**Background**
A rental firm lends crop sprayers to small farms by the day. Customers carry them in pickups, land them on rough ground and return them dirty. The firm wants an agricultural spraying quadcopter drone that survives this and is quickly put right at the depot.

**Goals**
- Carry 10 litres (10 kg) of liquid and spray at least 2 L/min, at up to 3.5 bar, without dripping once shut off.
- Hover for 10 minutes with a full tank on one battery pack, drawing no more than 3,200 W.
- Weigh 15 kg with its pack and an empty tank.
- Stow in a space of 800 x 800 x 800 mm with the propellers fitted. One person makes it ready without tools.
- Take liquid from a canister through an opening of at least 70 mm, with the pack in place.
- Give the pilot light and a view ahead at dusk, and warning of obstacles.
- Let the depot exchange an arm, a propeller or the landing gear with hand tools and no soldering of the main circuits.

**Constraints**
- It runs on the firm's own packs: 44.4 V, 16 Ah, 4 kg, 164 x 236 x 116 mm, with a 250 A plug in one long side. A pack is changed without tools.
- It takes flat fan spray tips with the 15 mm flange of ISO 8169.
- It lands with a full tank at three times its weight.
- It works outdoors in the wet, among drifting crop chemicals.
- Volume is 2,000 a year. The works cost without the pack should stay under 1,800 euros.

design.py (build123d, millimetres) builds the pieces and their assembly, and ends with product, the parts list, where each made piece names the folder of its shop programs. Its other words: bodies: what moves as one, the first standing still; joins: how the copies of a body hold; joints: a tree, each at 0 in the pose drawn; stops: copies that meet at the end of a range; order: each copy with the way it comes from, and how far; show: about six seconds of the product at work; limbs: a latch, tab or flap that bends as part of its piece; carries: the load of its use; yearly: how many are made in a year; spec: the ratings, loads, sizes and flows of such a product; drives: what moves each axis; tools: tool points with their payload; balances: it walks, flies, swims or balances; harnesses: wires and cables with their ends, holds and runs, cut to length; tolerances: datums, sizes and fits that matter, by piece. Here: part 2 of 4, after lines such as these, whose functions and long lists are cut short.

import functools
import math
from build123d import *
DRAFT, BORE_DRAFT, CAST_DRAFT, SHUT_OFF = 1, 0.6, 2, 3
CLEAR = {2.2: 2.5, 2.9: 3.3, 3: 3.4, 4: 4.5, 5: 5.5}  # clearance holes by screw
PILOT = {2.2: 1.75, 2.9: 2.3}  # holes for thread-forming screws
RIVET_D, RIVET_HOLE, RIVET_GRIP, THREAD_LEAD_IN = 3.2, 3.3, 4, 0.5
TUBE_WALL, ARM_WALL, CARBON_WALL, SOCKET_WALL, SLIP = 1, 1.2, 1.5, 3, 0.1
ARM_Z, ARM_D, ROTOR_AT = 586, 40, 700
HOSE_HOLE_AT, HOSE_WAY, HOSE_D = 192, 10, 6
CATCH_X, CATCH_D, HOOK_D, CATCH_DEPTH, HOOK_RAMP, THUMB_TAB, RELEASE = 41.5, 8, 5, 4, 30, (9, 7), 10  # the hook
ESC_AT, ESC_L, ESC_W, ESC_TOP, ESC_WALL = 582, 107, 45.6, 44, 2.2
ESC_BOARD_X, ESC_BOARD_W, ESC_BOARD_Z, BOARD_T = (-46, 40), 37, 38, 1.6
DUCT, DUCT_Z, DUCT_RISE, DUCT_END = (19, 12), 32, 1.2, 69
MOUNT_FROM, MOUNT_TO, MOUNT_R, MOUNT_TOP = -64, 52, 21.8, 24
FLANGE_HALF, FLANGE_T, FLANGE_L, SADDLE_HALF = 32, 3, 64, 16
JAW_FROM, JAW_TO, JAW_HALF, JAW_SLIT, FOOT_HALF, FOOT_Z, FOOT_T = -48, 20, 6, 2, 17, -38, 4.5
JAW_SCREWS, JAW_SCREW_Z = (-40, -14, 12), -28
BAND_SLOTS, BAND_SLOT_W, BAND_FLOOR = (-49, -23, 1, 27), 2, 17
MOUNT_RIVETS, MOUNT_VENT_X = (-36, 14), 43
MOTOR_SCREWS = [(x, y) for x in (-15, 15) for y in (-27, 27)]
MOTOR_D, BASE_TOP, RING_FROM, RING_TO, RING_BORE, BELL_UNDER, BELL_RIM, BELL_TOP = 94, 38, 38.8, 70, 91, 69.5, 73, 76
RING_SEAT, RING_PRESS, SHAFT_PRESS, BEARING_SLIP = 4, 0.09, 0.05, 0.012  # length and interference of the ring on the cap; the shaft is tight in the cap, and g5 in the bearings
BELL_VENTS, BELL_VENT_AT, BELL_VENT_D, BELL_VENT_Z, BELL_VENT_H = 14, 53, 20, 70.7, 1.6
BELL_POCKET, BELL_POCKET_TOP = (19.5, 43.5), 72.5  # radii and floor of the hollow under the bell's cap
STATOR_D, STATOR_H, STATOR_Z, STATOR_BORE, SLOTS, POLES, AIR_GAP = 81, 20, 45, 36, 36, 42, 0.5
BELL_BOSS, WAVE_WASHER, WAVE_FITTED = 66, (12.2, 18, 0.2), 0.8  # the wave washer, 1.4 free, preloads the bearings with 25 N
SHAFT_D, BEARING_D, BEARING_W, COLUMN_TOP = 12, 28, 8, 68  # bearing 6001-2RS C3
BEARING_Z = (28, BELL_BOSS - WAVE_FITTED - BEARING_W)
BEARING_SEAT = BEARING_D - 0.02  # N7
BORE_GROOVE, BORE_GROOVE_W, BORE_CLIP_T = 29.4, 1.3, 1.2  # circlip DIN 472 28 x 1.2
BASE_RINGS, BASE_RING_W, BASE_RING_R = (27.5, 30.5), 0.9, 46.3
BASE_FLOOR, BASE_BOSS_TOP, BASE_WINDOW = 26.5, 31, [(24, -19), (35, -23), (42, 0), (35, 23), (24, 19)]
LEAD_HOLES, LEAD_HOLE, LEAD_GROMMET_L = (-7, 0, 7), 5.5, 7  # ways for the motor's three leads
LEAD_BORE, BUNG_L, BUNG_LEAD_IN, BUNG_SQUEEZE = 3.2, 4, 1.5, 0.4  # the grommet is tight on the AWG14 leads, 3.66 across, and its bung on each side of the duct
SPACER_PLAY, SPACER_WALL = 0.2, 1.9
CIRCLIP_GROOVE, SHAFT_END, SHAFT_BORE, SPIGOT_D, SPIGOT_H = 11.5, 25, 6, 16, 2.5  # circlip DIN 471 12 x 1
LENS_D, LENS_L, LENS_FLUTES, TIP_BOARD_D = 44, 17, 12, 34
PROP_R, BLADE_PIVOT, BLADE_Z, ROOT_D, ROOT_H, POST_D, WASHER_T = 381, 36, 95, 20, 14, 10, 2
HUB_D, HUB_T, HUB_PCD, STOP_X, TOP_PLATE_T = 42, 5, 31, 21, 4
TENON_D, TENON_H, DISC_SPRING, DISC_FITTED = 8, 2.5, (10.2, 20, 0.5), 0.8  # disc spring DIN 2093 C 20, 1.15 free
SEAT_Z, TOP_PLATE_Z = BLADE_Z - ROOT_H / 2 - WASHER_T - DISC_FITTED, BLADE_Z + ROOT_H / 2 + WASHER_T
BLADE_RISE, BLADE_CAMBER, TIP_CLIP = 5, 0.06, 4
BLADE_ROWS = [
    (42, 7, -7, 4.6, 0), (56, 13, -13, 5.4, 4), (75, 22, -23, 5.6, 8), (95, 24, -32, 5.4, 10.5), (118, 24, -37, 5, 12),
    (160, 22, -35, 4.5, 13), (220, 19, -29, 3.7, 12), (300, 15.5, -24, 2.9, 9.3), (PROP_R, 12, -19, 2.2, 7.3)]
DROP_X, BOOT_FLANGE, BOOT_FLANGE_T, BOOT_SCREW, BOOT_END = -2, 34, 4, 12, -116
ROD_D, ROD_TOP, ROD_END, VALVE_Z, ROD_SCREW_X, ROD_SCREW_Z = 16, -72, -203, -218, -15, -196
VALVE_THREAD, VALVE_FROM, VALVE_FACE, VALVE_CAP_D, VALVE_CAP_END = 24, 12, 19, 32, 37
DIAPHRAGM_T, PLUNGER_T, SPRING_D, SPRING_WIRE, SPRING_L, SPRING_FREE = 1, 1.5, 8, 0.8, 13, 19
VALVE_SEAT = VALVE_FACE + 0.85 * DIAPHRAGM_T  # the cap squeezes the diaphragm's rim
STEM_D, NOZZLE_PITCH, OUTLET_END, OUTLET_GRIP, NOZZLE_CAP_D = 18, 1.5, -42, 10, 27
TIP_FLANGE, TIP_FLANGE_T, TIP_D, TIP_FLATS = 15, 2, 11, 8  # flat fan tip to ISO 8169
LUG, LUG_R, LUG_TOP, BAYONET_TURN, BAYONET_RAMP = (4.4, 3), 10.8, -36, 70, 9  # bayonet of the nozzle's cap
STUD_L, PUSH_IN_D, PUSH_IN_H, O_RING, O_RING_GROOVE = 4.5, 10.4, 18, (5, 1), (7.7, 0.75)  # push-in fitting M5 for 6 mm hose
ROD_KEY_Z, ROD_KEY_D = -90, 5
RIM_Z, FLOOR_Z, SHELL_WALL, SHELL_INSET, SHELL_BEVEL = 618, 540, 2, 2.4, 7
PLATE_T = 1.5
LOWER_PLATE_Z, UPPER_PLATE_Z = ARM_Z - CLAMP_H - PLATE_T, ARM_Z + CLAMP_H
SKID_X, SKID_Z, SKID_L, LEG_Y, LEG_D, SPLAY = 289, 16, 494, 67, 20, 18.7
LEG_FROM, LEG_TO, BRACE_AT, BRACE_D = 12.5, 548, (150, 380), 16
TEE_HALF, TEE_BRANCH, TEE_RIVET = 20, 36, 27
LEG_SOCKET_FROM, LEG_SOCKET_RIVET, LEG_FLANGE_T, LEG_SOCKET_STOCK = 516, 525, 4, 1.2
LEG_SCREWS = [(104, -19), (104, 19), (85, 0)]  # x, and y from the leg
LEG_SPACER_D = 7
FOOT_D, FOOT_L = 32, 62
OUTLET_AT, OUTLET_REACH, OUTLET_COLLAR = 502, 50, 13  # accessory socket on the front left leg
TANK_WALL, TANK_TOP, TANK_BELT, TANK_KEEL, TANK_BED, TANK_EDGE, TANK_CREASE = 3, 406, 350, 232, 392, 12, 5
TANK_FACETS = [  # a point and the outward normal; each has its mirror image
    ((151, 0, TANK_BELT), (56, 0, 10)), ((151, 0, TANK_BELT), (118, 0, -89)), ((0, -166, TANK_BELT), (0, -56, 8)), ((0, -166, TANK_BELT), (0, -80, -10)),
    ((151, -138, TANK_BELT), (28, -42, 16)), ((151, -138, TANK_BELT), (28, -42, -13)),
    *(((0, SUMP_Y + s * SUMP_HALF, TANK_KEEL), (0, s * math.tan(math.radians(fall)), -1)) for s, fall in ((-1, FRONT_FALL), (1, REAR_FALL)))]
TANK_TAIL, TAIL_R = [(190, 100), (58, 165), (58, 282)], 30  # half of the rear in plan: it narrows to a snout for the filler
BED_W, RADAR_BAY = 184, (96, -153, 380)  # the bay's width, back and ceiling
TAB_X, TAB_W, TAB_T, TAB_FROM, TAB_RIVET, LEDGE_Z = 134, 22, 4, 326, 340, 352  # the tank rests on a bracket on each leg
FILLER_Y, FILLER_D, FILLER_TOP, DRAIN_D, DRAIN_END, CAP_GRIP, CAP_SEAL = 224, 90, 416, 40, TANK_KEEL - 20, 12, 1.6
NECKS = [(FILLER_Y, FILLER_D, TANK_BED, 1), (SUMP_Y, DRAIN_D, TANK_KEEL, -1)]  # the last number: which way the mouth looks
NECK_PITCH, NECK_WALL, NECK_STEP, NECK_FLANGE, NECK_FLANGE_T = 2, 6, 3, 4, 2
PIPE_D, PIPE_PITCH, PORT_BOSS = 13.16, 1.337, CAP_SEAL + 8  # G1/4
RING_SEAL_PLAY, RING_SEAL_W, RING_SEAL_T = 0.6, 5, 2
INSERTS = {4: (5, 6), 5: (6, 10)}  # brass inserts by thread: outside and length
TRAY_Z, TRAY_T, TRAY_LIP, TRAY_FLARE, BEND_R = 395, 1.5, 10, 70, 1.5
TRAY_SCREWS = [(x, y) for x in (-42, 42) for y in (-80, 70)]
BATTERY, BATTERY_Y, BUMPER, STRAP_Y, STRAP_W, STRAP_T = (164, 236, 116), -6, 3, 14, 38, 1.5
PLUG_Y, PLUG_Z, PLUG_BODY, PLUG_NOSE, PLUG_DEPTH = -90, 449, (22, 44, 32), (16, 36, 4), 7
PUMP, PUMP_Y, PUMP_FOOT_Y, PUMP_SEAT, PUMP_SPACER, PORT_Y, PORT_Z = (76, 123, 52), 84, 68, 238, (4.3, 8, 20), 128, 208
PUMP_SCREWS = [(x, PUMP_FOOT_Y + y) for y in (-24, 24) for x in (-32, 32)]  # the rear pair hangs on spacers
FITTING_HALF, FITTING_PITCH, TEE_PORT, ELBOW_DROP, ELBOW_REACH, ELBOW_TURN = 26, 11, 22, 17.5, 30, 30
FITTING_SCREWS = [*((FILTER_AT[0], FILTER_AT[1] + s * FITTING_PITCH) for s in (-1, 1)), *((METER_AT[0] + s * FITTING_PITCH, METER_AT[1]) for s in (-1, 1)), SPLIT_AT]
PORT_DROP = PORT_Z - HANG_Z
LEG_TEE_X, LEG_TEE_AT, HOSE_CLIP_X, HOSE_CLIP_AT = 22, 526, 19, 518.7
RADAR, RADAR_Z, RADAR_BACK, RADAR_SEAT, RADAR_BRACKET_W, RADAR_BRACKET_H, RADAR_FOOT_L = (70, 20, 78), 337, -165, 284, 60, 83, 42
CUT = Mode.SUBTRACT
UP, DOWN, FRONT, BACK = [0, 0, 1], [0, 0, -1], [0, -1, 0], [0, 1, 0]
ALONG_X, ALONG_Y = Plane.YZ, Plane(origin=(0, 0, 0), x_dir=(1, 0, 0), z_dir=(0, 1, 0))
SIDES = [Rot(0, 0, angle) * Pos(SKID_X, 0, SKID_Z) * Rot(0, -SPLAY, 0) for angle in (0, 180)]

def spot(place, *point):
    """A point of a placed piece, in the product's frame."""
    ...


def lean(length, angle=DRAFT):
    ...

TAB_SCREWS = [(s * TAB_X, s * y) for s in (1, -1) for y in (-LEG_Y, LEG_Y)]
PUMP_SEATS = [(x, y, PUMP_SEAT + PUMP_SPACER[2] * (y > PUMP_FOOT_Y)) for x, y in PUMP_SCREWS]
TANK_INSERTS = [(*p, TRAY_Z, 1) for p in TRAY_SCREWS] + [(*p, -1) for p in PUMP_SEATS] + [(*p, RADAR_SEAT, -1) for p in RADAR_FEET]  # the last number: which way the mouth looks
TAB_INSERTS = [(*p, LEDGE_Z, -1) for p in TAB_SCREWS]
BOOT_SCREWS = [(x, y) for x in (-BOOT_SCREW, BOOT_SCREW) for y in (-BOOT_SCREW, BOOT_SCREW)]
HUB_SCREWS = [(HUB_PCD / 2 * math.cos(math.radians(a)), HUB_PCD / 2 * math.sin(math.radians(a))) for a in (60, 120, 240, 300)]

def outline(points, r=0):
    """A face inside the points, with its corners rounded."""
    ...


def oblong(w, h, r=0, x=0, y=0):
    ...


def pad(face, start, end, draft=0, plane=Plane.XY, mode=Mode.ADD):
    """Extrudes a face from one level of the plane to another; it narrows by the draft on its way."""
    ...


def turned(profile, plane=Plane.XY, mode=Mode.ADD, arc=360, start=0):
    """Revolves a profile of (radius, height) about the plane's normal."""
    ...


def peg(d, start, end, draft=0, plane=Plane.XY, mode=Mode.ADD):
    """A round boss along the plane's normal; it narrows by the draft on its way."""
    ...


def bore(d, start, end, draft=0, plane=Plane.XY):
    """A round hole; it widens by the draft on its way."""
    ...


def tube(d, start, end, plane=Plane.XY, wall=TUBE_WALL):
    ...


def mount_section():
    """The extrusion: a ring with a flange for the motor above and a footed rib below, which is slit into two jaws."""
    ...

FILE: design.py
def make_motor_mount():
    with BuildPart() as mount:
        pad(mount_section(), MOUNT_FROM, MOUNT_TO, plane=ALONG_X)
        for s in (1, -1):
            for end in (-1, 1):
                pad(oblong(40, 10, 0, end * (FLANGE_L / 2 + 20), MOUNT_TOP), s * SADDLE_HALF, s * 40, plane=Plane.XZ, mode=CUT)
            with BuildSketch(Plane.XZ.offset(s * BAND_FLOOR)):
                with Locations(*[(x, 0) for x in BAND_SLOTS]):
                    Rectangle(BAND_SLOT_W, 34)
            extrude(amount=s * 10, mode=CUT)
        for x in (JAW_FROM - 20, JAW_TO + 20):
            pad(oblong(40, 40, 8, x, -MOUNT_R - 20.2), -20, 20, plane=Plane.XZ, mode=CUT)
        pad(oblong(JAW_SLIT, 30, 0, 0, -30), MOUNT_FROM, MOUNT_TO, plane=ALONG_X, mode=CUT)
        with Locations(*[(x, 0, JAW_SCREW_Z) for x in JAW_SCREWS]):
            bore(CLEAR[3], 0, JAW_HALF, plane=ALONG_Y)
            bore(3, -JAW_HALF, 0, plane=ALONG_Y)
        with Locations(*MOTOR_SCREWS):
            bore(CLEAR[4], MOUNT_TOP - FLANGE_T, MOUNT_TOP)
        with Locations(*[(x, 0) for x in (*MOUNT_RIVETS, MOUNT_VENT_X)]):
            bore(RIVET_HOLE, -ARM_D, ARM_D, plane=ALONG_Y)
        with Locations((CATCH_X, 0)):
            bore(CATCH_D, FOOT_Z, -10)
        with Locations((DROP_X, 0)):
            bore(HOSE_WAY, FOOT_Z, -10)  # way for the hose
            with Locations(*BOOT_SCREWS):
                bore(3, FOOT_Z, FOOT_Z + FOOT_T)
    return mount.part


def make_tip_lens():
    r, seat = LENS_D / 2, TIP_BOARD_D / 2
    with BuildPart() as lens:
        turned([(seat + 0.4, -6), (ARM_D / 2 - 0.5, -6), (ARM_D / 2 - 0.1, -5.4), (ARM_D / 2, 0), (r, 0), (r - 1, LENS_L - 5), (r - 4, LENS_L - 1.5), (r - 11, LENS_L), (0, LENS_L),
                (0, LENS_L - 2.5), (r - 11, LENS_L - 2.5), (seat - 1.2, LENS_L - 4.5), (seat - 1, 0), (seat + 0.2, 0)])
        with PolarLocations(r + 0.8, LENS_FLUTES):
            bore(6, 3, LENS_L, 4)
    return lens.part


def make_tip_board():
    with BuildPart() as board:
        peg(TIP_BOARD_D, 0, BOARD_T)
    return board.part


def base_profile(stock=0):
    """Half section of the motor base; with stock, as it is cast."""
    r, seat, spigot, floor = MOTOR_D / 2, BEARING_SEAT / 2, STATOR_BORE / 2 - 0.02, BASE_FLOOR
    shoulder, under = BEARING_Z[1] + BEARING_W, MOUNT_TOP - stock
    dish = [(r - 2, under), (r - 0.4, MOUNT_TOP + 2), (r, BASE_TOP), (r - 2, BASE_TOP), (r - 2.7, floor + 1), (r - 3.7, floor), (spigot + 3, floor), (spigot + 2, floor + 1)]
    if stock:
        dish[0] = (r - 2 - 0.8 * stock, under)
        return dish + [(spigot + 1.2, STATOR_Z + stock), (spigot + 0.3, COLUMN_TOP + stock), (seat - 3, COLUMN_TOP + stock), (seat - 2.8, shoulder - stock), (seat - 1.5, shoulder - stock), (seat - 0.3, under)]
    return dish + [(spigot + 1.2, STATOR_Z), (spigot, STATOR_Z), (spigot, COLUMN_TOP - 0.6), (spigot - 0.6, COLUMN_TOP), (seat - 2, COLUMN_TOP), (seat - 2, shoulder), (seat, shoulder), (seat, under + 0.6), (seat + 0.6, under)]


def base_body(stock=0):
    with BuildPart() as base:
        turned(base_profile(stock))
        with Locations(*MOTOR_SCREWS):
            peg(9.4, BASE_FLOOR, BASE_BOSS_TOP, 3)
        with PolarLocations(0, 2):  # cooling air comes in and water drains out
            pad(outline(BASE_WINDOW, 4), BASE_FLOOR, MOUNT_TOP - stock, 3, mode=CUT)
    return base.part


def make_motor_base():
    with BuildPart() as base:
        add(base_body())
        bore(BORE_GROOVE, BEARING_Z[0] - BORE_GROOVE_W, BEARING_Z[0])
        with BuildPart(mode=CUT):
            for z in BASE_RINGS:
                tube(2 * BASE_RING_R + 4, z, z + BASE_RING_W, wall=2)
        with Locations(*MOTOR_SCREWS):
            bore(4, MOUNT_TOP, BASE_TOP)
        with Locations(*[(0, y, DUCT_Z) for y in LEAD_HOLES]):
            bore(LEAD_HOLE, -MOTOR_D / 2 - 1, -MOTOR_D / 2 + 6, plane=ALONG_X)
    return base.part


def make_lead_grommet():
    """Its bung seals the duct round the leads, and its barbs line the three holes in the motor base."""
    r = LEAD_HOLE / 2 + 0.1
    bung = oblong(DUCT[0] + 2 * BUNG_SQUEEZE, DUCT[1] + 2 * BUNG_SQUEEZE, 2 + BUNG_SQUEEZE, 0, DUCT_RISE)
    with BuildPart() as grommet:
        pad(oblong(DUCT[0] + 4, DUCT[1] + 2, 2.5, 0, DUCT_RISE), 0, 0.8, 2)
        pad(oblong(DUCT[0] + 3, 10.4, 2.5, 0, 0.4), 0.8, 3.5, 2)
        with Locations((0, 0, ROTOR_AT - ESC_AT - DUCT_END)):
            bore(MOTOR_D, -DUCT[1], DUCT[1], plane=ALONG_Y)  # the motor base lies in this saddle, and holds the bung in
        pad(bung, 0, BUNG_LEAD_IN - BUNG_L)
        pad(bung, BUNG_LEAD_IN - BUNG_L, -BUNG_L, 25)
        with Locations(*[(y, 0) for y in LEAD_HOLES]):
            turned([(0, 2), (r, 2), (r, LEAD_GROMMET_L - 1.5), (r + 0.25, LEAD_GROMMET_L - 1.1), (r, LEAD_GROMMET_L), (0, LEAD_GROMMET_L)])
            bore(LEAD_BORE, -BUNG_L, LEAD_GROMMET_L)
    return grommet.part


def make_bearing_spacer():
    with BuildPart() as spacer:
        tube(BEARING_D - SPACER_PLAY, BEARING_Z[0] + BEARING_W, BEARING_Z[1], wall=SPACER_WALL)
    return spacer.part


def make_stator():
    r = STATOR_D / 2
    with BuildPart() as stack:
        with BuildSketch(Plane.XY.offset(STATOR_Z)):
            Circle(r - 12)
            with PolarLocations(r - 7, SLOTS):
                Rectangle(12, 2.4)
            with PolarLocations(r - 0.8, SLOTS):
                Rectangle(1.4, 5.2)
            Circle(STATOR_BORE / 2, mode=CUT)
            with PolarLocations(23, 12):
                Circle(2.8, mode=CUT)
        extrude(amount=STATOR_H)
    return stack.part


def make_windings():
    r = STATOR_D / 2
    with BuildPart() as coils:
        with PolarLocations(0, SLOTS):
            pad(oblong(4.8, STATOR_H + 6, 2, 0, STATOR_Z + STATOR_H / 2), r - 11.5, r - 2, plane=ALONG_X)
            pad(oblong(2.4, STATOR_H, 0, 0, STATOR_Z + STATOR_H / 2), r - 12, r - 1, plane=ALONG_X, mode=CUT)
        tube(2 * r - 14, STATOR_Z - 5, STATOR_Z - 2.5, wall=3)  # the ring that links the coils
        pad(oblong(4, 17, 1, -r + 8.5), DUCT_Z - 1, STATOR_Z - 4)  # where the leads are tied on
    return coils.part


def make_magnets():
    inner, outer = STATOR_D / 2 + AIR_GAP, RING_BORE / 2 - 0.03
    with BuildPart() as ring:
        with BuildSketch(Plane.XY.offset(STATOR_Z)):
            Circle(outer)
            Circle(inner, mode=CUT)
            with PolarLocations(inner, POLES):
                Rectangle(6, 1, mode=CUT)
        extrude(amount=STATOR_H)
    return ring.part


def make_rotor_ring():
    r, inner = MOTOR_D / 2, RING_BORE / 2
    with BuildPart() as ring:
        turned([(inner, RING_FROM), (r, RING_FROM), (r, RING_TO - 0.4), (r - 0.4, RING_TO), (inner + 0.5, RING_TO), (inner, RING_TO - 0.5)])
    return ring.part


def make_bell_cap():
    """The finished bell is balanced to G6.3, with putty inside the rim of its hollow and under the magnets."""
    r, spigot, boss = MOTOR_D / 2, (RING_BORE + RING_PRESS) / 2, BELL_BOSS
    with BuildPart() as cap:
        turned([(SHAFT_D / 2, boss), (WAVE_WASHER[1] / 2 + 0.2, boss), (WAVE_WASHER[1] / 2 + 0.2, BELL_UNDER), (BELL_POCKET[0], BELL_UNDER), (BELL_POCKET[0], BELL_POCKET_TOP), (BELL_POCKET[1], BELL_POCKET_TOP),
                (BELL_POCKET[1], RING_TO - RING_SEAT), (spigot - 0.4, RING_TO - RING_SEAT), (spigot, RING_TO - RING_SEAT + 0.5), (spigot, RING_TO), (r, RING_TO),
                (r, BELL_RIM), (r - 1.5, BELL_RIM + 1.5), (HUB_D / 2 + 2, BELL_TOP), (SHAFT_D / 2 + 0.5, BELL_TOP), (SHAFT_D / 2, BELL_TOP - 0.5)])
        with PolarLocations(BELL_VENT_AT, BELL_VENTS):  # the spinning bell throws warm air out here
            bore(BELL_VENT_D, BELL_VENT_Z, BELL_VENT_Z + BELL_VENT_H)
        with Locations(*HUB_SCREWS):
            Hole(1.5)
    return cap.part


def shaft_seats():
    """The ground profile: it slides through the bearings by hand, and is tight only in the bell's cap."""
    r, tight = (SHAFT_D - BEARING_SLIP) / 2, (SHAFT_D + SHAFT_PRESS) / 2
    return [(r, BELL_BOSS + 0.5), (tight, BELL_BOSS + 1), (tight, BELL_TOP)]


def make_motor_shaft():
    r, groove = shaft_seats()[0][0], BEARING_Z[0]
    with BuildPart() as shaft:
        turned([(0, SHAFT_END), (r - 0.5, SHAFT_END), (r, SHAFT_END + 0.5), (r, groove - 1.1), (CIRCLIP_GROOVE / 2, groove - 1.1), (CIRCLIP_GROOVE / 2, groove), (r, groove),
                *shaft_seats(), (SPIGOT_D / 2 - 0.03, BELL_TOP), (SPIGOT_D / 2 - 0.03, BELL_TOP + SPIGOT_H), (0, BELL_TOP + SPIGOT_H)])
        bore(SHAFT_BORE, SHAFT_END, BELL_TOP + SPIGOT_H)
    return shaft.part


def make_bearing_inner():
    with BuildPart() as ring:
        tube(17.1, 0, BEARING_W, wall=(17.1 - SHAFT_D) / 2)
    return ring.part


def make_bearing_outer():
    with BuildPart() as ring:
        tube(BEARING_D, 0, BEARING_W, wall=5.2)
        chamfer(ring.edges().filter_by(GeomType.CIRCLE).group_by(SortBy.RADIUS)[-1], 0.3)
        for z in (0, BEARING_W):
            bore(BEARING_D - 4, z - 0.4, z + 0.4)  # the seals lie below the faces
    return ring.part


def make_circlip():
    inner = CIRCLIP_GROOVE / 2 - 0.1  # it is 11 wide when free, and grips the groove's floor
    with BuildPart() as ring:
        with BuildSketch():
            with Locations((0, 0.4)):
                Circle(inner + 1.4)
            with Locations((-3.3, -7), (3.3, -7)):
                Rectangle(3.4, 7)
            Circle(inner + 3.3, mode=Mode.INTERSECT)
            Circle(inner, mode=CUT)
            Rectangle(3.3, 12, align=(Align.CENTER, Align.MAX), mode=CUT)
            with Locations((-3.3, -6.5), (3.3, -6.5)):
                Circle(0.85, mode=CUT)
        extrude(amount=1)
    return ring.part


def make_bore_circlip():  # DIN 472
    r = BORE_GROOVE / 2
    with BuildPart() as ring:
        with BuildSketch():
            Circle(r)
            with Locations((0, -0.6)):
                Circle(r - 2.3, mode=CUT)
            add(oblong(14, 6, 1, 0, 2.2 - r))
            Circle(r, mode=Mode.INTERSECT)
            Rectangle(5.4, 2 * r, align=(Align.CENTER, Align.MAX), mode=CUT)
            with Locations((-4.7, 3.2 - r), (4.7, 3.2 - r)):
                Circle(1, mode=CUT)
        extrude(amount=BORE_CLIP_T)
    return ring.part


def make_wave_washer():
    return dished(*WAVE_WASHER, WAVE_FITTED)


# Propeller

def make_hub():
    with BuildPart() as hub:
        with BuildSketch(Plane.XY.offset(BELL_TOP)) as base:
            Circle(HUB_D / 2)
            SlotCenterToCenter(2 * BLADE_PIVOT, ROOT_D + 2)
            fillet(base.vertices().filter_by(lambda v: abs(v.X) < HUB_D / 2 and abs(v.Y) > 1), 5)
        extrude(amount=HUB_T)
        for s in (1, -1):
            with BuildSketch(Plane.XY.offset(BELL_TOP)):
                SlotCenterToCenter(2 * BLADE_PIVOT, ROOT_D + 2)
                add(oblong(40, 40, 0, s * (STOP_X + 18.5)), mode=Mode.INTERSECT)
            extrude(amount=SEAT_Z - BELL_TOP)
            pad(oblong(3, ROOT_D + 2, 0, s * STOP_X), SEAT_Z, TOP_PLATE_Z)  # the blade folds against this wall
            with Locations((s * BLADE_PIVOT, 0)):
                peg(POST_D - SLIP, SEAT_Z, TOP_PLATE_Z)
                peg(TENON_D - SLIP, TOP_PLATE_Z, TOP_PLATE_Z + TENON_H)  # the top plate ties the posts together against 1.9 kN from each blade
                bore(4.2, BELL_TOP, TOP_PLATE_Z)
                bore(5, TOP_PLATE_Z - 14, TOP_PLATE_Z + TENON_H)
        peg(9, BELL_TOP + HUB_T, TOP_PLATE_Z)
        peg(TENON_D - 1, TOP_PLATE_Z, TOP_PLATE_Z + TENON_H)
        turned([(0, BELL_TOP), (SPIGOT_D / 2 + 0.4, BELL_TOP), (SPIGOT_D / 2, BELL_TOP + 0.4), (SPIGOT_D / 2, BELL_TOP + SPIGOT_H + 0.3), (0, BELL_TOP + SPIGOT_H + 0.3)], mode=CUT)
        with Locations(*HUB_SCREWS):
            bore(CLEAR[3], BELL_TOP, SEAT_Z)
    return hub.part


def make_hub_plate():
    with BuildPart() as plate:
        with BuildSketch() as flat:
            Rectangle(2 * BLADE_PIVOT, ROOT_D - 3)
            with Locations((-BLADE_PIVOT, 0), (BLADE_PIVOT, 0)):
                Circle(ROOT_D / 2 + 0.5)
            fillet(flat.vertices().filter_by(lambda v: abs(v.Y) > 1), 6)
            with Locations((-BLADE_PIVOT, 0), (0, 0), (BLADE_PIVOT, 0)):
                Circle((TENON_D + SLIP) / 2, mode=CUT)
            with Locations((-16, 0), (16, 0)):
                SlotOverall(15.5, 8, mode=CUT)
        extrude(amount=TOP_PLATE_T)
    return plate.part


def dished(inner, outer, t, high):
    with BuildPart() as disc:
        turned([(inner / 2, 0), (outer / 2, high - t), (outer / 2, high), (inner / 2, t)])
    return disc.part


def make_disc_spring():
    return dished(*DISC_SPRING, DISC_FITTED)


def blade_point(row, hand, along, side):
    """A point of a blade's section: along runs from the leading edge (0) to the trailing edge (1), side from the lower (-1) to the upper face (1)."""
    radius, lead, trail, thick, angle = row
    y, t = lead + (trail - lead) * along, min(max(along, 0), 1)
    half = 1.3 * (thick - 0.4) * math.sqrt(t) * (1 - t) + 0.5 * t
    rise = BLADE_RISE * max(radius - BLADE_ROWS[0][0], 0) / PROP_R
    return Vector(radius - BLADE_PIVOT, hand * y, rise + lean(y - (lead + trail) / 2, angle) + 4 * BLADE_CAMBER * min(angle / 6, 1) * (lead - trail) * along * (1 - along) + side * half)


def blade_rows(count=21):
    """The blade's rows at even steps, on smooth curves through the given ones."""
    rates = [[(v - u) / (b[0] - a[0]) for u, v in zip(a, b)] for a, b in zip(BLADE_ROWS, BLADE_ROWS[1:])]
    slopes = [rates[0], *([2 * p * q / (p + q) if p * q > 0 else 0 for p, q in zip(a, b)] for a, b in zip(rates, rates[1:])), rates[-1]]
    rows = []
    for i in range(count):
        radius = BLADE_ROWS[0][0] + (PROP_R - BLADE_ROWS[0][0]) * i / (count - 1)
        k = max(k for k in range(len(rates)) if BLADE_ROWS[k][0] <= radius)
        h = BLADE_ROWS[k + 1][0] - BLADE_ROWS[k][0]
        t = (radius - BLADE_ROWS[k][0]) / h
        rows.append([(1 + 2 * t) * (1 - t) ** 2 * a + t * (1 - t) ** 2 * h * p + t * t * (3 - 2 * t) * b + t * t * (t - 1) * h * q for a, b, p, q in zip(*BLADE_ROWS[k:k + 2], *slopes[k:k + 2])])
    return rows


@functools.cache
def blade(hand):
    """Blades are weighed about the eye and fitted in pairs that match within 10 g mm."""
    stations = (1, 0.8, 0.55, 0.3, 0.12, 0.03)
    sections = []
    for row in blade_rows():
        points = [blade_point(row, hand, t, 1) for t in stations] + [blade_point(row, hand, 0, 0)] + [blade_point(row, hand, t, -1) for t in stations[::-1]]
        sections.append(Wire([Edge.make_spline(points, parameters=list(range(len(points)))), Edge.make_line(points[-1], points[0])]))
    with BuildPart() as wing:
        add(Solid.make_loft(sections))
        for edge, s in ((BLADE_ROWS[-1][1], hand), (BLADE_ROWS[-1][2], -hand)):  # clipped corners of the tip
            corner = [(-TIP_CLIP - 1, 1), (1, 1), (1, 1 - TIP_CLIP)]
            pad(outline([(PROP_R - BLADE_PIVOT + x, hand * edge + s * y) for x, y in corner]), -10, 15, mode=CUT)
        with BuildPart():  # spine from the root into the blade
            for s in (1, -1):
                pad(outline([(6, -2.1), (44, -1.2), (44, 1.2), (6, 2.1)]), 0, s * ROOT_H / 2, 3)
            pad(outline([(5, -6.5), (44, -0.2), (44, 2.2), (5, 6.5)]), -5, 5, plane=Plane.XZ, mode=Mode.INTERSECT)
        for x, d, draft, mode in ((0, ROOT_D, -DRAFT, Mode.ADD), (0, POST_D + SLIP, BORE_DRAFT, CUT), (8.2, 1.5, BORE_DRAFT, CUT)):  # root, eye, and a hole that cores the junction
            end = d / 2 + lean(ROOT_H / 2, draft)
            turned([(0, -ROOT_H / 2), (end, -ROOT_H / 2), (d / 2, 0), (end, ROOT_H / 2), (0, ROOT_H / 2)], Plane((x, 0, 0)), mode)
    return wing.part


def make_blade_ccw():
    return blade(1)


def make_blade_cw():
    return blade(-1)


# Nozzle drop

def make_nozzle_boot():
    under, r = FOOT_Z - BOOT_FLANGE_T, ROD_D / 2
    with BuildPart() as boot:
        pad(oblong(BOOT_FLANGE, BOOT_FLANGE, 5), FOOT_Z, under, 2)
        turned([(0, under), (13.2, under), (12.6, -62), (11.4, -65), (10.4, BOOT_END), (0, BOOT_END)])
        turned([(0, FOOT_Z), (9.2, FOOT_Z), (8.4, -60), (r - 1.5, ROD_TOP + 2), (r - 1.5, ROD_TOP), (r - 0.4, ROD_TOP), (r - 0.4, BOOT_END + 1), (r + 0.4, BOOT_END), (0, BOOT_END)], mode=CUT)
        with Locations(*BOOT_SCREWS):
            bore(CLEAR[3], under, FOOT_Z, DRAFT)
    return boot.part


def make_drop_rod():
    with BuildPart() as rod:
        tube(ROD_D, ROD_END, ROD_TOP)
        with Locations((0, 0, ROD_SCREW_Z)):
            bore(CLEAR[2.2], 0, -ROD_D, plane=ALONG_X)  # the nozzle's screw stands in it as a pin
        with Locations((0, 0, ROD_KEY_Z)):
            bore(ROD_KEY_D, -ROD_D, ROD_D, plane=ALONG_X)  # the stretched boot keys into these
    return rod.part


def valve_chamber():
    with BuildPart() as chamber:
        turned([(4.2, -5.5), (8.6, -5.5), (9, VALVE_FACE), (3.8, VALVE_FACE)], ALONG_X)
        pad(oblong(6.6, 12, 0, 0, -6), -6, 3.6, DRAFT, ALONG_X, CUT)
        peg(4, -2.5, VALVE_FACE, -BORE_DRAFT, ALONG_X)
    return chamber.part


def nozzle_moulding():
    """Liquid comes down the inlet into the ring chamber, lifts the diaphragm off the middle seat, and leaves through that seat to the tip."""
    floor, r = ROD_END - VALVE_Z, VALVE_THREAD / 2
    with BuildPart() as body:
        turned([(0, floor + 14), (10.6, floor + 14), (10.6, floor - 2), (7.5, floor - 4), (7.5, OUTLET_END + OUTLET_GRIP + 2), (STEM_D / 2, OUTLET_END + OUTLET_GRIP), (STEM_D / 2, OUTLET_END + 0.3), (STEM_D / 2 - 0.3, OUTLET_END), (0, OUTLET_END)])
        turned([(0, -8.2), (r - 3, -7.8), (r, -6), (r, VALVE_FACE - 0.6), (r - 0.6, VALVE_FACE), (0, VALVE_FACE)], ALONG_X)
        with Locations((0, 0, ROD_SCREW_Z - VALVE_Z)):
            peg(7, -8.5, ROD_SCREW_X, DRAFT, ALONG_X)
            bore(PILOT[2.2], -7, ROD_SCREW_X, plane=ALONG_X)
        with BuildPart():  # lugs of the bayonet
            for s in (1, -1):
                pad(oblong(*LUG, 0.8, 0, LUG_TOP - LUG[1] / 2), s * (STEM_D / 2 - 1), s * (LUG_R + 1), BORE_DRAFT, Plane.XZ)
            peg(2 * LUG_R, 0, OUTLET_END, mode=Mode.INTERSECT)
        add(valve_chamber(), mode=CUT)
        bore(TIP_FLANGE + 0.2, OUTLET_END + TIP_FLANGE_T, OUTLET_END, DRAFT)  # the strainer's flange lies flush
        bore(ROD_D + SLIP, floor, floor + 14, BORE_DRAFT)
        bore(13.4, floor - 3, floor, DRAFT)
        peg(10.4, floor - 3, floor, DRAFT)  # boss for the hose's fitting
        bore(3.8, 7, floor, BORE_DRAFT)
        bore(10, -11.5, OUTLET_END, BORE_DRAFT)
        pad(oblong(6, 3.4, 1.2, -1.5), 0, -12, -BORE_DRAFT, mode=CUT)
    return body.part


def make_nozzle_body():
    with BuildPart() as body:
        add(nozzle_moulding())
        bore(5, 7, ROD_END - VALVE_Z)
    return body.part


def make_valve_cap():
    r, seat, mouth, top = VALVE_CAP_D / 2, VALVE_SEAT, VALVE_FROM - THREAD_LEAD_IN, VALVE_FACE + DIAPHRAGM_T + PLUNGER_T + SPRING_L
    with BuildPart() as cap:
        turned([(VALVE_THREAD / 2 + THREAD_LEAD_IN, mouth), (r - 0.6, mouth), (r - 1, seat + 2), (r - 2, seat + 3), (8.4, seat + 3), (7.8, VALVE_CAP_END - 1), (6.8, VALVE_CAP_END), (0, VALVE_CAP_END),
                (0, top), (4.8, top), (5.4, seat + 1), (9, seat), (VALVE_THREAD / 2, seat), (VALVE_THREAD / 2, VALVE_FROM)], ALONG_X)
        for k in range(8):
            with Locations(Rot(45 * k, 0, 0) * Pos(0, 0, r - 1.2)):
                peg(3.6, mouth, seat + 1.5, 3, ALONG_X)  # grip ribs
        bore(1.2, top, VALVE_CAP_END, plane=ALONG_X)  # vents the room behind the diaphragm
    return cap.part


def make_diaphragm():
    with BuildPart() as disc:
        peg(VALVE_THREAD - 2, 0, DIAPHRAGM_T)
    return disc.part


def make_valve_plunger():
    with BuildPart() as plunger:
        peg(SPRING_D + 1.4, 0, PLUNGER_T, DRAFT)
        peg(SPRING_D - 2 * SPRING_WIRE - 0.3, PLUNGER_T, PLUNGER_T + 2, 5)
        bore(3.2, PLUNGER_T, PLUNGER_T + 2, 5)
    return plunger.part


def make_hose_fitting():
    """A round push-in fitting, tightened by a key in its bore; an O-ring lies in its face."""
    r, (groove, deep) = PUSH_IN_D / 2, O_RING_GROOVE
    with BuildPart() as fitting:
        turned([*shank(5, STUD_L, 0.5)[:0:-1], (2.5, deep), (groove / 2, deep), (groove / 2, 0), (r, 0), (r, PUSH_IN_H - 2.5), (r - 1.2, PUSH_IN_H - 2.5), (r - 1.2, PUSH_IN_H - 1),
                (r, PUSH_IN_H - 1), (r, PUSH_IN_H), (0, PUSH_IN_H)])
        bore(HOSE_D, 4, PUSH_IN_H)
        key_socket(2.5, 4, STUD_L + 4)
    return fitting.part


def make_o_ring():
    with BuildPart() as ring:
        Torus(sum(O_RING) / 2, O_RING[1] / 2)
    return ring.part


def make_valve_spring():
    with BuildPart() as spring:
        tube(SPRING_D, 0, SPRING_L, wall=SPRING_WIRE)
    return spring.part


def bayonet_ways():
    """The two rooms of one lug in the cap: the groove by which it comes in, and the way under the ledge to its stop, which is cored from below."""
    wide, seat = math.degrees(math.asin((LUG[0] + SLIP) / STEM_D)), OUTLET_END - CAP_SEAL
    inner, outer, foot = STEM_D / 2 + 0.15, LUG_R + 0.2, seat - 6
    with BuildPart() as groove:
        with Locations(Rot(0, 0, -BAYONET_TURN)):
            pad(oblong(LUG[0] + 0.6, 4, 0.5, 0, outer - 2), LUG_TOP - LUG[1] - 1, OUTLET_END + OUTLET_GRIP + 1, -SHUT_OFF)
    with BuildPart() as race:
        turned([(inner, LUG_TOP + 2), (outer, LUG_TOP + 2), (outer + 0.2, foot), (inner - lean(LUG_TOP + 2 - foot, SHUT_OFF), foot)], arc=180)
        split(bisect_by=Plane(Rot(0, 0, 90 + wide) * Pos(0, 0, LUG_TOP) * Rot(SHUT_OFF - 90, 0, 0)), keep=Keep.BOTTOM)
        split(bisect_by=Plane(Rot(0, 0, 80 + wide - BAYONET_TURN) * Pos(0, 0, LUG_TOP) * Rot(90 - SHUT_OFF, 0, 0)), keep=Keep.BOTTOM)
        pad(outline([(-15, LUG_TOP), (LUG[0] / 2, LUG_TOP), (LUG[0] / 2 + 12, LUG_TOP + lean(12, BAYONET_RAMP)), (15, 0), (-15, 0)]), -15, 15, plane=Plane.XZ, mode=CUT)
    return groove.part, race.part


def make_nozzle_cap():
    """A bayonet cap: its ramps squeeze the gasket, and at its stops the slot that holds the tip's flats lies across the line of flight."""
    top, step = OUTLET_END + OUTLET_GRIP, OUTLET_END - CAP_SEAL
    seat, ways = step - TIP_FLANGE_T, bayonet_ways()
    with BuildPart() as cap:
        peg(NOZZLE_CAP_D, top, seat - 2.4, DRAFT)
        pad(oblong(2.8, 36, 0.9), top, seat, DRAFT)  # wings, along the fan
        for s in (1, -1):
            pad(oblong(2.6, 5.4, 1, s * 7), seat - 2, seat - 12, 2)  # guards beside the tip
        turned([(0, top), (STEM_D / 2 + 0.7, top), (STEM_D / 2 + 0.25, top - 0.5), (STEM_D / 2 + 0.1, step), (TIP_FLANGE / 2 + 0.2, step), (TIP_FLANGE / 2 + 0.1, seat), (0, seat)], mode=CUT)
        pad(oblong(TIP_FLATS + 0.15, TIP_D + 0.4, 1.5), seat - 2.4, seat, -DRAFT, mode=CUT)
        with PolarLocations(0, 2):
            add(ways, mode=CUT)
    return cap.part


def make_tip_gasket():
    return flat_seal(STEM_D + RING_SEAL_PLAY)

def make_strainer():
    with BuildPart() as strainer:
        turned([(3, -TIP_FLANGE_T), (TIP_FLANGE / 2, -TIP_FLANGE_T), (TIP_FLANGE / 2, 0), (4.2, 0), (4.2, 20), (0, 20), (0, 19), (3, 19)])
        with PolarLocations(0, 2, angular_range=180):
            pad(oblong(12, 2), 3, 17, mode=CUT)
    return strainer.part


def make_spray_tip():  # flat fan tip with the 15 mm flange of ISO 8169
    with BuildPart() as tip:
        turned([(2.5, 0), (TIP_FLANGE / 2, 0), (TIP_FLANGE / 2, -TIP_FLANGE_T), (TIP_D / 2, -TIP_FLANGE_T), (TIP_D / 2, -9), (3.8, -11), (0.5, -11), (0.5, -8), (2.5, -6)])
        for s in (1, -1):
            pad(oblong(4, TIP_D, 0, s * (TIP_FLATS / 2 + 2)), -TIP_FLANGE_T, -11, mode=CUT)  # the flats lie along the fan
        pad(outline([(0, -9), (1, -11.5), (-1, -11.5)]), -8, 8, plane=Plane.XZ, mode=CUT)
    return tip.part


# Landing gear

def make_leg():
    with BuildPart() as leg:
        tube(LEG_D, LEG_FROM, LEG_TO)
        with Locations(*[(0, 0, z) for z in (TEE_RIVET, *BRACE_AT)]):
            bore(RIVET_HOLE, 0, LEG_D, plane=ALONG_X)
        for z, across in ((LEG_SOCKET_RIVET, ALONG_X), (TAB_RIVET, ALONG_Y)):
            with Locations((0, 0, z)):
                bore(RIVET_HOLE, -LEG_D, LEG_D, plane=across)
    return leg.part


def make_skid():
    with BuildPart() as skid:
        tube(LEG_D, -SKID_L / 2, SKID_L / 2, ALONG_Y)
        with Locations((0, LEG_Y), (0, -LEG_Y)):
            bore(RIVET_HOLE, 0, LEG_D, plane=ALONG_X)
    return skid.part


def make_brace():
    with BuildPart() as bar:
        tube(BRACE_D, LEG_FROM - LEG_Y, LEG_Y - LEG_FROM, ALONG_Y)
        with Locations((0, LEG_Y - TEE_RIVET), (0, TEE_RIVET - LEG_Y)):
            bore(RIVET_HOLE, -BRACE_D, BRACE_D, plane=ALONG_X)
    return bar.part


def tee(branch_d):
    """A sleeve along y for a 20 mm tube, with a socket along z."""
    r, branch = LEG_D / 2 + SOCKET_WALL, branch_d / 2 + SOCKET_WALL
    with BuildPart() as fitting:
        turned([(0, -TEE_HALF), (r - 0.8, -TEE_HALF), (r, 0.8 - TEE_HALF), (r, TEE_HALF - 0.8), (r - 0.8, TEE_HALF), (0, TEE_HALF)], ALONG_Y)
        turned([(0, 0), (branch - 1, 0), (branch, LEG_FROM + 2), (branch, TEE_BRANCH - 0.8), (branch - 0.8, TEE_BRANCH), (0, TEE_BRANCH)])
        for end in (-TEE_HALF, TEE_HALF):
            bore(LEG_D + SLIP, 0, end, BORE_DRAFT, ALONG_Y)
        bore(branch_d + SLIP, LEG_FROM, TEE_BRANCH, BORE_DRAFT)
        bore(branch_d - 4, 0, LEG_FROM, BORE_DRAFT)
        with Locations((0, 0, 0), (0, 0, TEE_RIVET)):
            bore(RIVET_HOLE, 0, LEG_D, plane=ALONG_X)
        if branch_d == BRACE_D:  # the thinner tube gets a second rivet
            with Locations((0, 0, TEE_RIVET)):
                bore(RIVET_HOLE, 0, -LEG_D, plane=ALONG_X)
    return fitting.part


def make_skid_tee():
    return tee(LEG_D)


def make_brace_tee():
    return tee(BRACE_D)


def make_skid_foot():
    r, hole = FOOT_D / 2, LEG_D / 2 - 0.2
    grooves = [p for z in (-10, -24) for p in ((r, z + 1.2), (r - 1, z), (r, z - 1.2))]
    with BuildPart() as foot:
        turned([(0, 5), (r - 4, 5), (r - 1, 3), (r, 0), *grooves, (r, -30), (r - 2, -36), (r - 2.6, 6 - FOOT_L), (r - 3.6, 5 - FOOT_L), (hole + 0.8, 5 - FOOT_L), (hole, 6.5 - FOOT_L), (hole, 0), (0, 0)])
    return foot.part


def body_in_leg():
    """The body's frame, seen from a leg."""
    return SIDES[0].inverse()


def leg_socket_casting():
    floor = Plane(body_in_leg() * Pos(0, 0, FLOOR_Z))
    flange = outline([(17, -13), (17, 13), (1, 27), (-13, 27), (-34, 7), (-34, -7), (-13, -27), (1, -27)], 6)
    with BuildPart() as socket:
        pad(flange, LEG_TO + 20, LEG_TO - 10, DRAFT)
        split(bisect_by=floor.offset(-LEG_FLANGE_T), keep=Keep.TOP)
        peg(LEG_D + 2 * SOCKET_WALL - 0.4, LEG_SOCKET_FROM, LEG_TO + 20, -DRAFT)
        split(bisect_by=floor, keep=Keep.BOTTOM)
        bore(LEG_D - LEG_SOCKET_STOCK, LEG_TO, LEG_SOCKET_FROM, BORE_DRAFT)
        bore(LEG_D - 4, LEG_TO, LEG_TO + 20, 3)
    return socket.part


def make_leg_socket():
    with BuildPart() as socket:
        add(leg_socket_casting())
        bore(LEG_D + SLIP, LEG_TO, LEG_SOCKET_FROM)  # reamed; the leg is bonded in it, and riveted from both sides
        bore(LEG_D, LEG_TO, LEG_TO + 2, -59)  # the drill's point
        with Locations((0, 0, LEG_SOCKET_RIVET)):
            bore(RIVET_HOLE, -LEG_D, LEG_D, plane=ALONG_X)
        with Locations(*[body_in_leg() * Pos(x, y, FLOOR_Z) for x, y in LEG_SCREWS]):
            bore(CLEAR[4], -LEG_FLANGE_T - 0.5, 1)
    return socket.part


def make_leg_spacer():
    """The leg bolts clamp through these, and not through the shell's ASA."""
    with BuildPart() as spacer:
        tube(LEG_SPACER_D, 0, LOWER_PLATE_Z - FLOOR_Z)
    return spacer.part


def tab_moulding():
    """A collar on the leg, with a level shelf on two gussets."""
    ledge, r = body_in_leg() * Pos(0, 0, LEDGE_Z), LEG_D / 2 + SOCKET_WALL
    reach, _, top = spot(ledge, TAB_X - 8, 0, 0)
    with BuildPart() as tab:
        pad(oblong(-reach, TAB_W, 3, reach / 2), top + 1, TAB_FROM, DRAFT)
        split(bisect_by=Plane(ledge).offset(-TAB_T), keep=Keep.TOP)
        with BuildPart():
            for s in (1, -1):
                pad(oblong(-reach, 3.4, 0, reach / 2, s * (TAB_W / 2 - 2.8)), top, TAB_FROM, BORE_DRAFT)
            pad(outline([(0, top), (reach + 1, top), (reach + 1, top - 3), (-6, TAB_FROM + 2), (0, TAB_FROM + 2)]), -TAB_W, TAB_W, plane=Plane.XZ, mode=Mode.INTERSECT)
        peg(2 * (r - lean(TAB_RIVET - TAB_FROM, BORE_DRAFT)), TAB_FROM, top, -BORE_DRAFT)
        split(bisect_by=Plane(ledge), keep=Keep.BOTTOM)
        bore(LEG_D + SLIP, spot(ledge, TAB_X, 0, 0)[2] - 9, TAB_FROM, BORE_DRAFT)
    return tab.part


def make_tank_tab():
    with BuildPart() as tab:
        add(tab_moulding())
        with Locations((0, 0, TAB_RIVET)):
            bore(RIVET_HOLE, -LEG_D, LEG_D, plane=ALONG_Y)
        with Locations(body_in_leg() * Pos(TAB_X, 0, LEDGE_Z)):
            bore(CLEAR[5] + 0.5, -TAB_T - 0.5, 1)
    return tab.part


def outlet_pocket(end, mode=Mode.ADD):
    pad(oblong(14.7, 31.3, 1.7, 0, 4), 18, end, -BORE_DRAFT, Plane.XZ, mode)


def make_outlet_holder():
    """A collar on the leg and a box for the accessory socket, whose mouth looks forward."""
    r, half = LEG_D / 2 + SOCKET_WALL, OUTLET_COLLAR
    with BuildPart() as holder:
        turned([(0, -half), (r - 0.6, -half), (r, 0.6 - half), (r, half - 0.6), (r - 0.6, half), (0, half)])
        for s in (1, -1):
            pad(oblong(OUTLET_REACH - 15, 38, 3, -(OUTLET_REACH + 15) / 2, 4), 0, s * 10.5, DRAFT, ALONG_X)
            pad(oblong(8, 22, 0, -14), 0, s * 2.2, DRAFT, ALONG_X)
        bore(LEG_D + SLIP, -half, half, BORE_DRAFT)
        outlet_pocket(OUTLET_REACH + 1, CUT)
        pad(oblong(12, 20, 3, -25, 4), -11, -5, DRAFT, ALONG_X, CUT)  # way for the leads
    return holder.part


def make_accessory_socket():
    with BuildPart() as socket:
        pad(oblong(15, 31.6, 2, 0, 4), OUTLET_REACH - 14, OUTLET_REACH + 2, plane=Plane.XZ)
        pad(oblong(10.4, 24, 2, 0, 4), OUTLET_REACH - 8, OUTLET_REACH + 2, plane=Plane.XZ, mode=CUT)
        with Locations((0, 0, -1.5), (0, 0, 9.5)):
            peg(4.5, OUTLET_REACH - 27, OUTLET_REACH, plane=Plane.XZ)
    return socket.part


# Tank, battery and spray circuit

def rounded_box(x, y, z, r):
    box = Solid.make_box(x[1] - x[0], y[1] - y[0], z[1] - z[0], Plane((x[0], y[0], z[0])))
    return box.fillet(r, box.edges())


def creases(part):
    """The edges at which two faces meet at an angle."""
    normals = {}
    for face in part.faces():
        for edge in face.edges():
            normals.setdefault(edge, []).append(face.normal_at(edge @ 0.5))
    return [edge for edge, (first, *other) in normals.items() if other and first.dot(other[0]) < 0.99]


def tank_bays(wall=0):
    """The hollows that open downward: one for the radar, one for its bracket's foot, and a ledge for each tab."""
    width, back, ceiling = RADAR_BAY
    foot = RADAR_BRACKET_W / 2 + 5
    bays = [((-width / 2, width / 2), (-220, back), ceiling), ((-foot, foot), (-220, RADAR_BACK + RADAR_FOOT_L + 8), RADAR_SEAT)]
    bays += [(sorted((x - math.copysign(14, x), 2 * x)), (y - TAB_W / 2 - 6, y + TAB_W / 2 + 6), LEDGE_Z) for x, y in TAB_SCREWS]
    return [rounded_box((x[0] - wall, x[1] + wall), (y[0] - wall, y[1] + wall), (200, top + wall), 4 + wall) for x, y, top in bays]


@functools.cache
def tank_body(wall):
    """The tank as it leaves the mould, or the room a wall's thickness inside it."""
    with BuildPart() as solid:
        pad(oblong(400, 640), TANK_KEEL + TANK_EDGE, TANK_TOP - TANK_EDGE)
        for (x, y, z), (a, b, c) in TANK_FACETS:
            for s in (1, -1) if a else (1,):
                split(bisect_by=Plane((s * x, y, z), z_dir=(s * a, b, c)).offset(-TANK_EDGE), keep=Keep.BOTTOM)
        offset(amount=TANK_EDGE - wall)
        half = [(TANK_TAIL[0][0], -240), *TANK_TAIL]
        plan = outline(half + [(-x, y) for x, y in half[::-1]], TAIL_R)
        pad(Face(plan.outer_wire().offset_2d(-wall)) if wall else plan, 200, 450, mode=Mode.INTERSECT)
        bed = [(BED_W / 2 + wall / 2, TANK_BED - wall), (BED_W / 2 + 20 + wall / 2, TANK_BED + 30 - wall)]
        pad(outline(bed + [(-x, z) for x, z in bed[::-1]], 4 + wall), -300, 300, plane=Plane.XZ, mode=CUT)  # the battery lies between two shoulders
        add(tank_bays(wall), mode=CUT)
        fillet(creases(solid.part), TANK_CREASE - wall)
        if not wall:
            with Locations(*TRAY_SCREWS):
                peg(14, TANK_BED, TRAY_Z, 30)
            with Locations(*PUMP_SEATS):
                peg(10, 0, 9, -5)
        for size, places in ((4, TANK_INSERTS), (5, TAB_INSERTS)):  # the wall closes round each blind insert
            pocket = Solid.make_cylinder(INSERTS[size][0] / 2 + wall, INSERTS[size][1] + 3 + wall, Plane.YX.offset(-1))
            with Locations(*[Pos(x, y, z) * Rot(90 - 90 * s, 0, 0) for x, y, z, s in places]):
                add(pocket.fillet(wall, pocket.edges().sort_by(Axis.Z)[:1]) if wall else pocket, mode=CUT)
    return solid.part


def make_tank():
    with BuildPart() as tank:
        add(tank_body(0))
        add(tank_body(TANK_WALL), mode=CUT)
        for y, d, root, s in NECKS:
            with Locations((0, y)):
                bore(d - 2 * NECK_STEP, root, root - s * (TANK_WALL + 1))
    return tank.part


def neck(d, length):
    """A threaded neck that ends at z = 0; its spigot stands in the tank's wall and its flange is spin-welded on"""
    r, spigot, inside = d / 2, d / 2 - NECK_STEP - SLIP, d / 2 - NECK_WALL
    with BuildPart() as fitting:
        turned([(inside, 0), (r - 1, 0), (r, -1), (r, NECK_FLANGE_T - length), (r + NECK_FLANGE, NECK_FLANGE_T - length), (r + NECK_FLANGE, -length), (spigot, -length),
                (spigot, -length - TANK_WALL), (inside, -length - TANK_WALL)])
    return fitting.part


def make_filler_neck():
    return neck(FILLER_D, FILLER_TOP - TANK_BED)


def make_outlet_neck():
    return neck(DRAIN_D, TANK_KEEL - DRAIN_END)


def screw_cap(d, ribs):
    """A ribbed cap over a neck that ends at z = 0, with room for a flat seal"""
    r = d / 2
    turned([(r + THREAD_LEAD_IN, -CAP_GRIP), (r + 3, -CAP_GRIP), (r + 2.4, CAP_SEAL + 2), (r + 1.4, CAP_SEAL + 3), (0, CAP_SEAL + 3),
            (0, CAP_SEAL + 0.5), (r - 5.7, CAP_SEAL + 0.5), (r - 5.4, CAP_SEAL), (r, CAP_SEAL), (r, THREAD_LEAD_IN - CAP_GRIP)])
    with PolarLocations(r + 2.4, ribs):
        peg(3.2, -CAP_GRIP, CAP_SEAL + 1, 2)


def make_filler_cap():
    with BuildPart() as cap:
        screw_cap(FILLER_D, 16)
        bore(6, 0, 10)
    return cap.part


def make_outlet_cap():
    with BuildPart() as cap:
        screw_cap(DRAIN_D, 12)
        peg(19, CAP_SEAL + 1, PORT_BOSS, DRAFT)
        bore(PIPE_D, 0, PORT_BOSS)
    return cap.part


def flat_seal(d):
    with BuildPart() as seal:
        tube(d - RING_SEAL_PLAY, 0, RING_SEAL_T, wall=RING_SEAL_W)
    return seal.part


def make_filler_seal():
    return flat_seal(FILLER_D)


def make_outlet_seal():
    return flat_seal(DRAIN_D)


def make_vent_valve():
    with BuildPart() as valve:
        turned([(0.8, -7), (2.4, -7), (3.7, -2.5), (3.1, -2.5), (3.1, 0), (7, 0), (6, 3), (0.8, 3)])
    return valve.part


def tray_lips():
    """Middle, width and outward turn of each flared lip of the battery plate; the pack's feet slide past the end lips."""
    x, y = BATTERY[0] / 2 + 0.5, BATTERY[1] / 2 - BUMPER
    return [((0, s * y), 96, 90 * s) for s in (1, -1)] + [((s * x, along), width, 90 - 90 * s) for s in (1, -1) for along, width in ((-58, 100), (78, 60))]


def upturn(length, width, t, angle=90):
    """A flange bent up from a sheet that lies on z = 0 and ends one bend radius short of x = 0; length is its straight part."""
    edge = oblong(t, width, 0, BEND_R + t / 2).moved(Pos(-BEND_R, 0, t + BEND_R) * Rot(0, 90, 0))
    axis = Axis((-BEND_R, 0, t + BEND_R), FRONT)
    return Solid.revolve(edge, angle, axis).fuse(Solid.extrude(edge.rotate(axis, angle), Vector(length, 0, 0).rotate(Axis.Y, -angle)))


def tray_floor():
    with BuildSketch() as floor:
        RectangleRounded(BATTERY[0] + 1 - 2 * BEND_R, BATTERY[1] - 2 * BUMPER - 2 * BEND_R, 4)
        for s in (1, -1):
            with Locations(*[(s * 38, 18 * k) for k in range(-3, 4)]):
                SlotOverall(56, 10, rotation=s * 15, mode=CUT)
            with Locations((s * 36, -96), (s * 36, 96)):
                SlotOverall(60, 20, mode=CUT)
        with Locations(*[Pos(x, y - BATTERY_Y) * Rot(0, 0, math.degrees(math.atan2(y - BATTERY_Y, x))) for x, y in TRAY_SCREWS]):
            SlotOverall(8, CLEAR[4] + 0.5, mode=CUT)  # slots take up the tank's shrinkage
    return floor.face()


def make_battery_plate():
    floor, lips = tray_floor(), [upturn(TRAY_LIP, width, TRAY_T, TRAY_FLARE).moved(Pos(*at) * Rot(0, 0, turn)) for at, width, turn in tray_lips()]
    with BuildPart() as tray:
        extrude(floor, TRAY_T)
        add(lips)
    return tray.part


def make_battery():
    w, l, h = BATTERY
    with BuildPart() as pack:
        pad(oblong(w - 2 * BUMPER, l - 2 * BUMPER, 8), BUMPER, h)
        for sx, sy in ((1, 1), (1, -1), (-1, 1), (-1, -1)):  # corner bumpers
            corner = [(w / 2 - 26, l / 2), (w / 2 - 8, l / 2), (w / 2, l / 2 - 8), (w / 2, l / 2 - 28), (w / 2 - 26, l / 2 - 28)]
            pad(outline([(sx * x, sy * y) for x, y in corner], 2), 0, h)
        chamfer(pack.edges().group_by(Axis.Z)[0], 1.5)
        for s in (1, -1):
            pad(oblong(168, 88, 8, 0, h / 2), s * (w / 2 - BUMPER - 1), s * w, plane=ALONG_X, mode=CUT)
        for z in (26, 100):
            pad(oblong(76, 26, 3, 0, z), l / 2 - BUMPER - 1.5, l, plane=Plane.XZ, mode=CUT)
        with Locations((-20, 0, 100)):
            peg(12, l / 2 - 6, l / 2 - BUMPER, plane=Plane.XZ)  # charge gauge button
        with Locations(*[(x, 0, 102) for x in range(0, 32, 8)]):
            peg(4, l / 2 - 6, l / 2 - BUMPER - 0.8, plane=Plane.XZ)  # and its four lamps
        for z in (12, 86):
            pad(outline([(-12, z), (12, z), (7, z + 7), (-7, z + 7)]), l / 2 - 6, l / 2 - BUMPER, plane=Plane.XZ)  # a tooth in each panel's lower edge
        pad(oblong(w - 20, 28, 1, 0, 65), l / 2 - 1, l / 2 + 2, plane=Plane.XZ)  # carrying band
        pad(oblong(PLUG_BODY[0] + 2, PLUG_BODY[1] + 2, 3, PLUG_Y - BATTERY_Y, PLUG_Z - TRAY_Z - TRAY_T), w / 2 - 6, w / 2 + 2, plane=ALONG_X)  # socket
        pad(oblong(*PLUG_NOSE, PLUG_Y - BATTERY_Y, PLUG_Z - TRAY_Z - TRAY_T), w / 2 + 2 - PLUG_DEPTH, w, plane=ALONG_X, mode=CUT)
    return pack.part


def make_battery_plug():
    w, h, l = PLUG_BODY
    with BuildPart() as plug:
        pad(oblong(w, h, 4), 0, l, plane=ALONG_X)
        pad(oblong(*(size + 0.04 for size in PLUG_NOSE)), -PLUG_DEPTH, 0, plane=ALONG_X)  # grips in the socket
        for x in (2, 6, 10):
            pad(oblong(w + 2, h - 4, 3), x, x + 2, plane=ALONG_X)
    return plug.part


def make_battery_strap():
    w, top = BATTERY[0] / 2 - BUMPER, TRAY_T + BATTERY[2]
    with BuildPart() as strap:
        for t, mode in ((STRAP_T, Mode.ADD), (0, CUT)):
            half = [(w + 2.3 + t, -t), (w + t, top + t)]
            pad(outline(half + [(-x, z) for x, z in half[::-1]], t), -STRAP_W / 2, STRAP_W / 2, plane=Plane.XZ, mode=mode)
    return strap.part


def make_pump_plate():
    with BuildPart() as plate:
        with BuildSketch():
            add(outline([(42, 36), (42, 212), (-74, 212), (-74, 178), (-42, 158), (-42, 70), (-108, 70), (-108, 30), (-84, 30), (-70, 36)], 6))
            for y, length in ((72, 48), (148, 68)):
                add(oblong(44, length, 8, 0, y), mode=CUT)
            with Locations(*PUMP_SCREWS):
                Circle(CLEAR[5] / 2, mode=CUT)
            with Locations(*FITTING_SCREWS):
                Circle(CLEAR[3] / 2, mode=CUT)
        extrude(amount=PLATE_T)
    return plate.part


def make_pump():
    """Hangs from z = 0, with its head and ports at +y."""
    w, l, h = PUMP
    axis, head = Plane(ALONG_Y.location).shift_origin((0, 0, PORT_DROP)), PORT_Y - PUMP_Y
    with BuildPart() as pump:
        pad(oblong(w, 62, 6, 0, PUMP_FOOT_Y - PUMP_Y), 0, -3)
        pad(oblong(30, 56, 3, 0, PUMP_FOOT_Y - PUMP_Y), 0, -12)
        turned([(0, -l / 2), (20, -l / 2), (23, 3 - l / 2), (23, 20), (0, 20)], axis)
        pad(oblong(46, l / 2 - 20, 5, 0, l / 4 + 10), -4, -h)
        with Locations((0, head, PORT_DROP)):
            peg(10.5, -w / 2, 0, plane=ALONG_X)
            peg(6.5, 0, w / 2, plane=ALONG_X)
            bore(7.5, -w / 2, 0, plane=ALONG_X)
            bore(4.5, 0, w / 2, plane=ALONG_X)
        turned([(0, 4 - l / 2), (20.5, 4 - l / 2), (20.5, -20), (4.03, -20), (4.03, 4), (12, 4), (12, 16), (0, 16)], axis, CUT)
        with Locations(*[(x, y - PUMP_Y) for x, y in PUMP_SCREWS]):
            bore(CLEAR[5], -3, 0)
    return pump.part


def make_pump_rotor():
    with BuildPart() as rotor:
        turned([(0, -54), (19.5, -54), (19.5, -22), (6, -22), (6, -20.05), (4, -20.05), (4, 4.05), (0, 4.05)], ALONG_Y)
        with Locations((1.5, 0)):
            peg(19, 4.05, 12, plane=ALONG_Y)  # the eccentric that works the diaphragm
    return rotor.part


def inline_unit(body_d, drop, port_d, passage):
    """A round body that hangs from z = 0 on two screws, with a port to each side along x"""
    with BuildPart() as unit:
        pad(oblong(2 * FITTING_PITCH + 10, 12, 3), 0, -9)
        peg(body_d, -4, drop)
        fillet(unit.edges().sort_by(Axis.Z)[0], 4)
        with Locations((0, 0, PORT_DROP)):
            peg(port_d, -FITTING_HALF, FITTING_HALF, plane=ALONG_X)
            bore(passage, -FITTING_HALF, FITTING_HALF, plane=ALONG_X)
        with Locations((-FITTING_PITCH, 0), (FITTING_PITCH, 0)):
            bore(3, -8, 0)
    return unit.part


def make_filter():
    return inline_unit(30, -56, 19, 8)


def make_flow_meter():
    return inline_unit(34, -42, 14, 5)


def push_in_tee(stem):
    """Three push-in ports: two along y, one along the stem's plane."""
    port = [(0, 0), (6, 0), (7, 8), (7, TEE_PORT - 3), (5, TEE_PORT - 3), (5, TEE_PORT - 1.5), (6.8, TEE_PORT - 1.5), (6.8, TEE_PORT), (0, TEE_PORT)]
    Sphere(7.5)
    for plane in (ALONG_Y, Plane.XZ, stem):
        turned(port, plane)
    bore(4.4, -TEE_PORT, TEE_PORT, plane=ALONG_Y)
    bore(5, 0, TEE_PORT, plane=stem)


def make_main_tee():
    with BuildPart() as fitting:
        peg(9, 4, -PORT_DROP)
        push_in_tee(ALONG_X)
        bore(3, -PORT_DROP - 8, -PORT_DROP)
    return fitting.part


def make_leg_tee():
    with BuildPart() as fitting:
        push_in_tee(Plane.YX)
    return fitting.part


def make_tee_clip():
    """A double clip: one jaw on the leg, one on the tee's stem."""
    with BuildPart() as clip:
        with BuildSketch():
            Circle(LEG_D / 2 + 1.5)
            Rectangle(LEG_TEE_X, 5, align=(Align.MIN, Align.CENTER))
            with Locations((LEG_TEE_X, 0)):
                Circle(8.5)
                Circle(6.9, mode=CUT)
                Rectangle(10, 11, align=(Align.MIN, Align.CENTER), mode=CUT)
            Circle(LEG_D / 2 - 0.1, mode=CUT)
            Rectangle(LEG_D, 0.85 * LEG_D, align=(Align.MAX, Align.CENTER), mode=CUT)
        extrude(amount=6)
    return clip.part
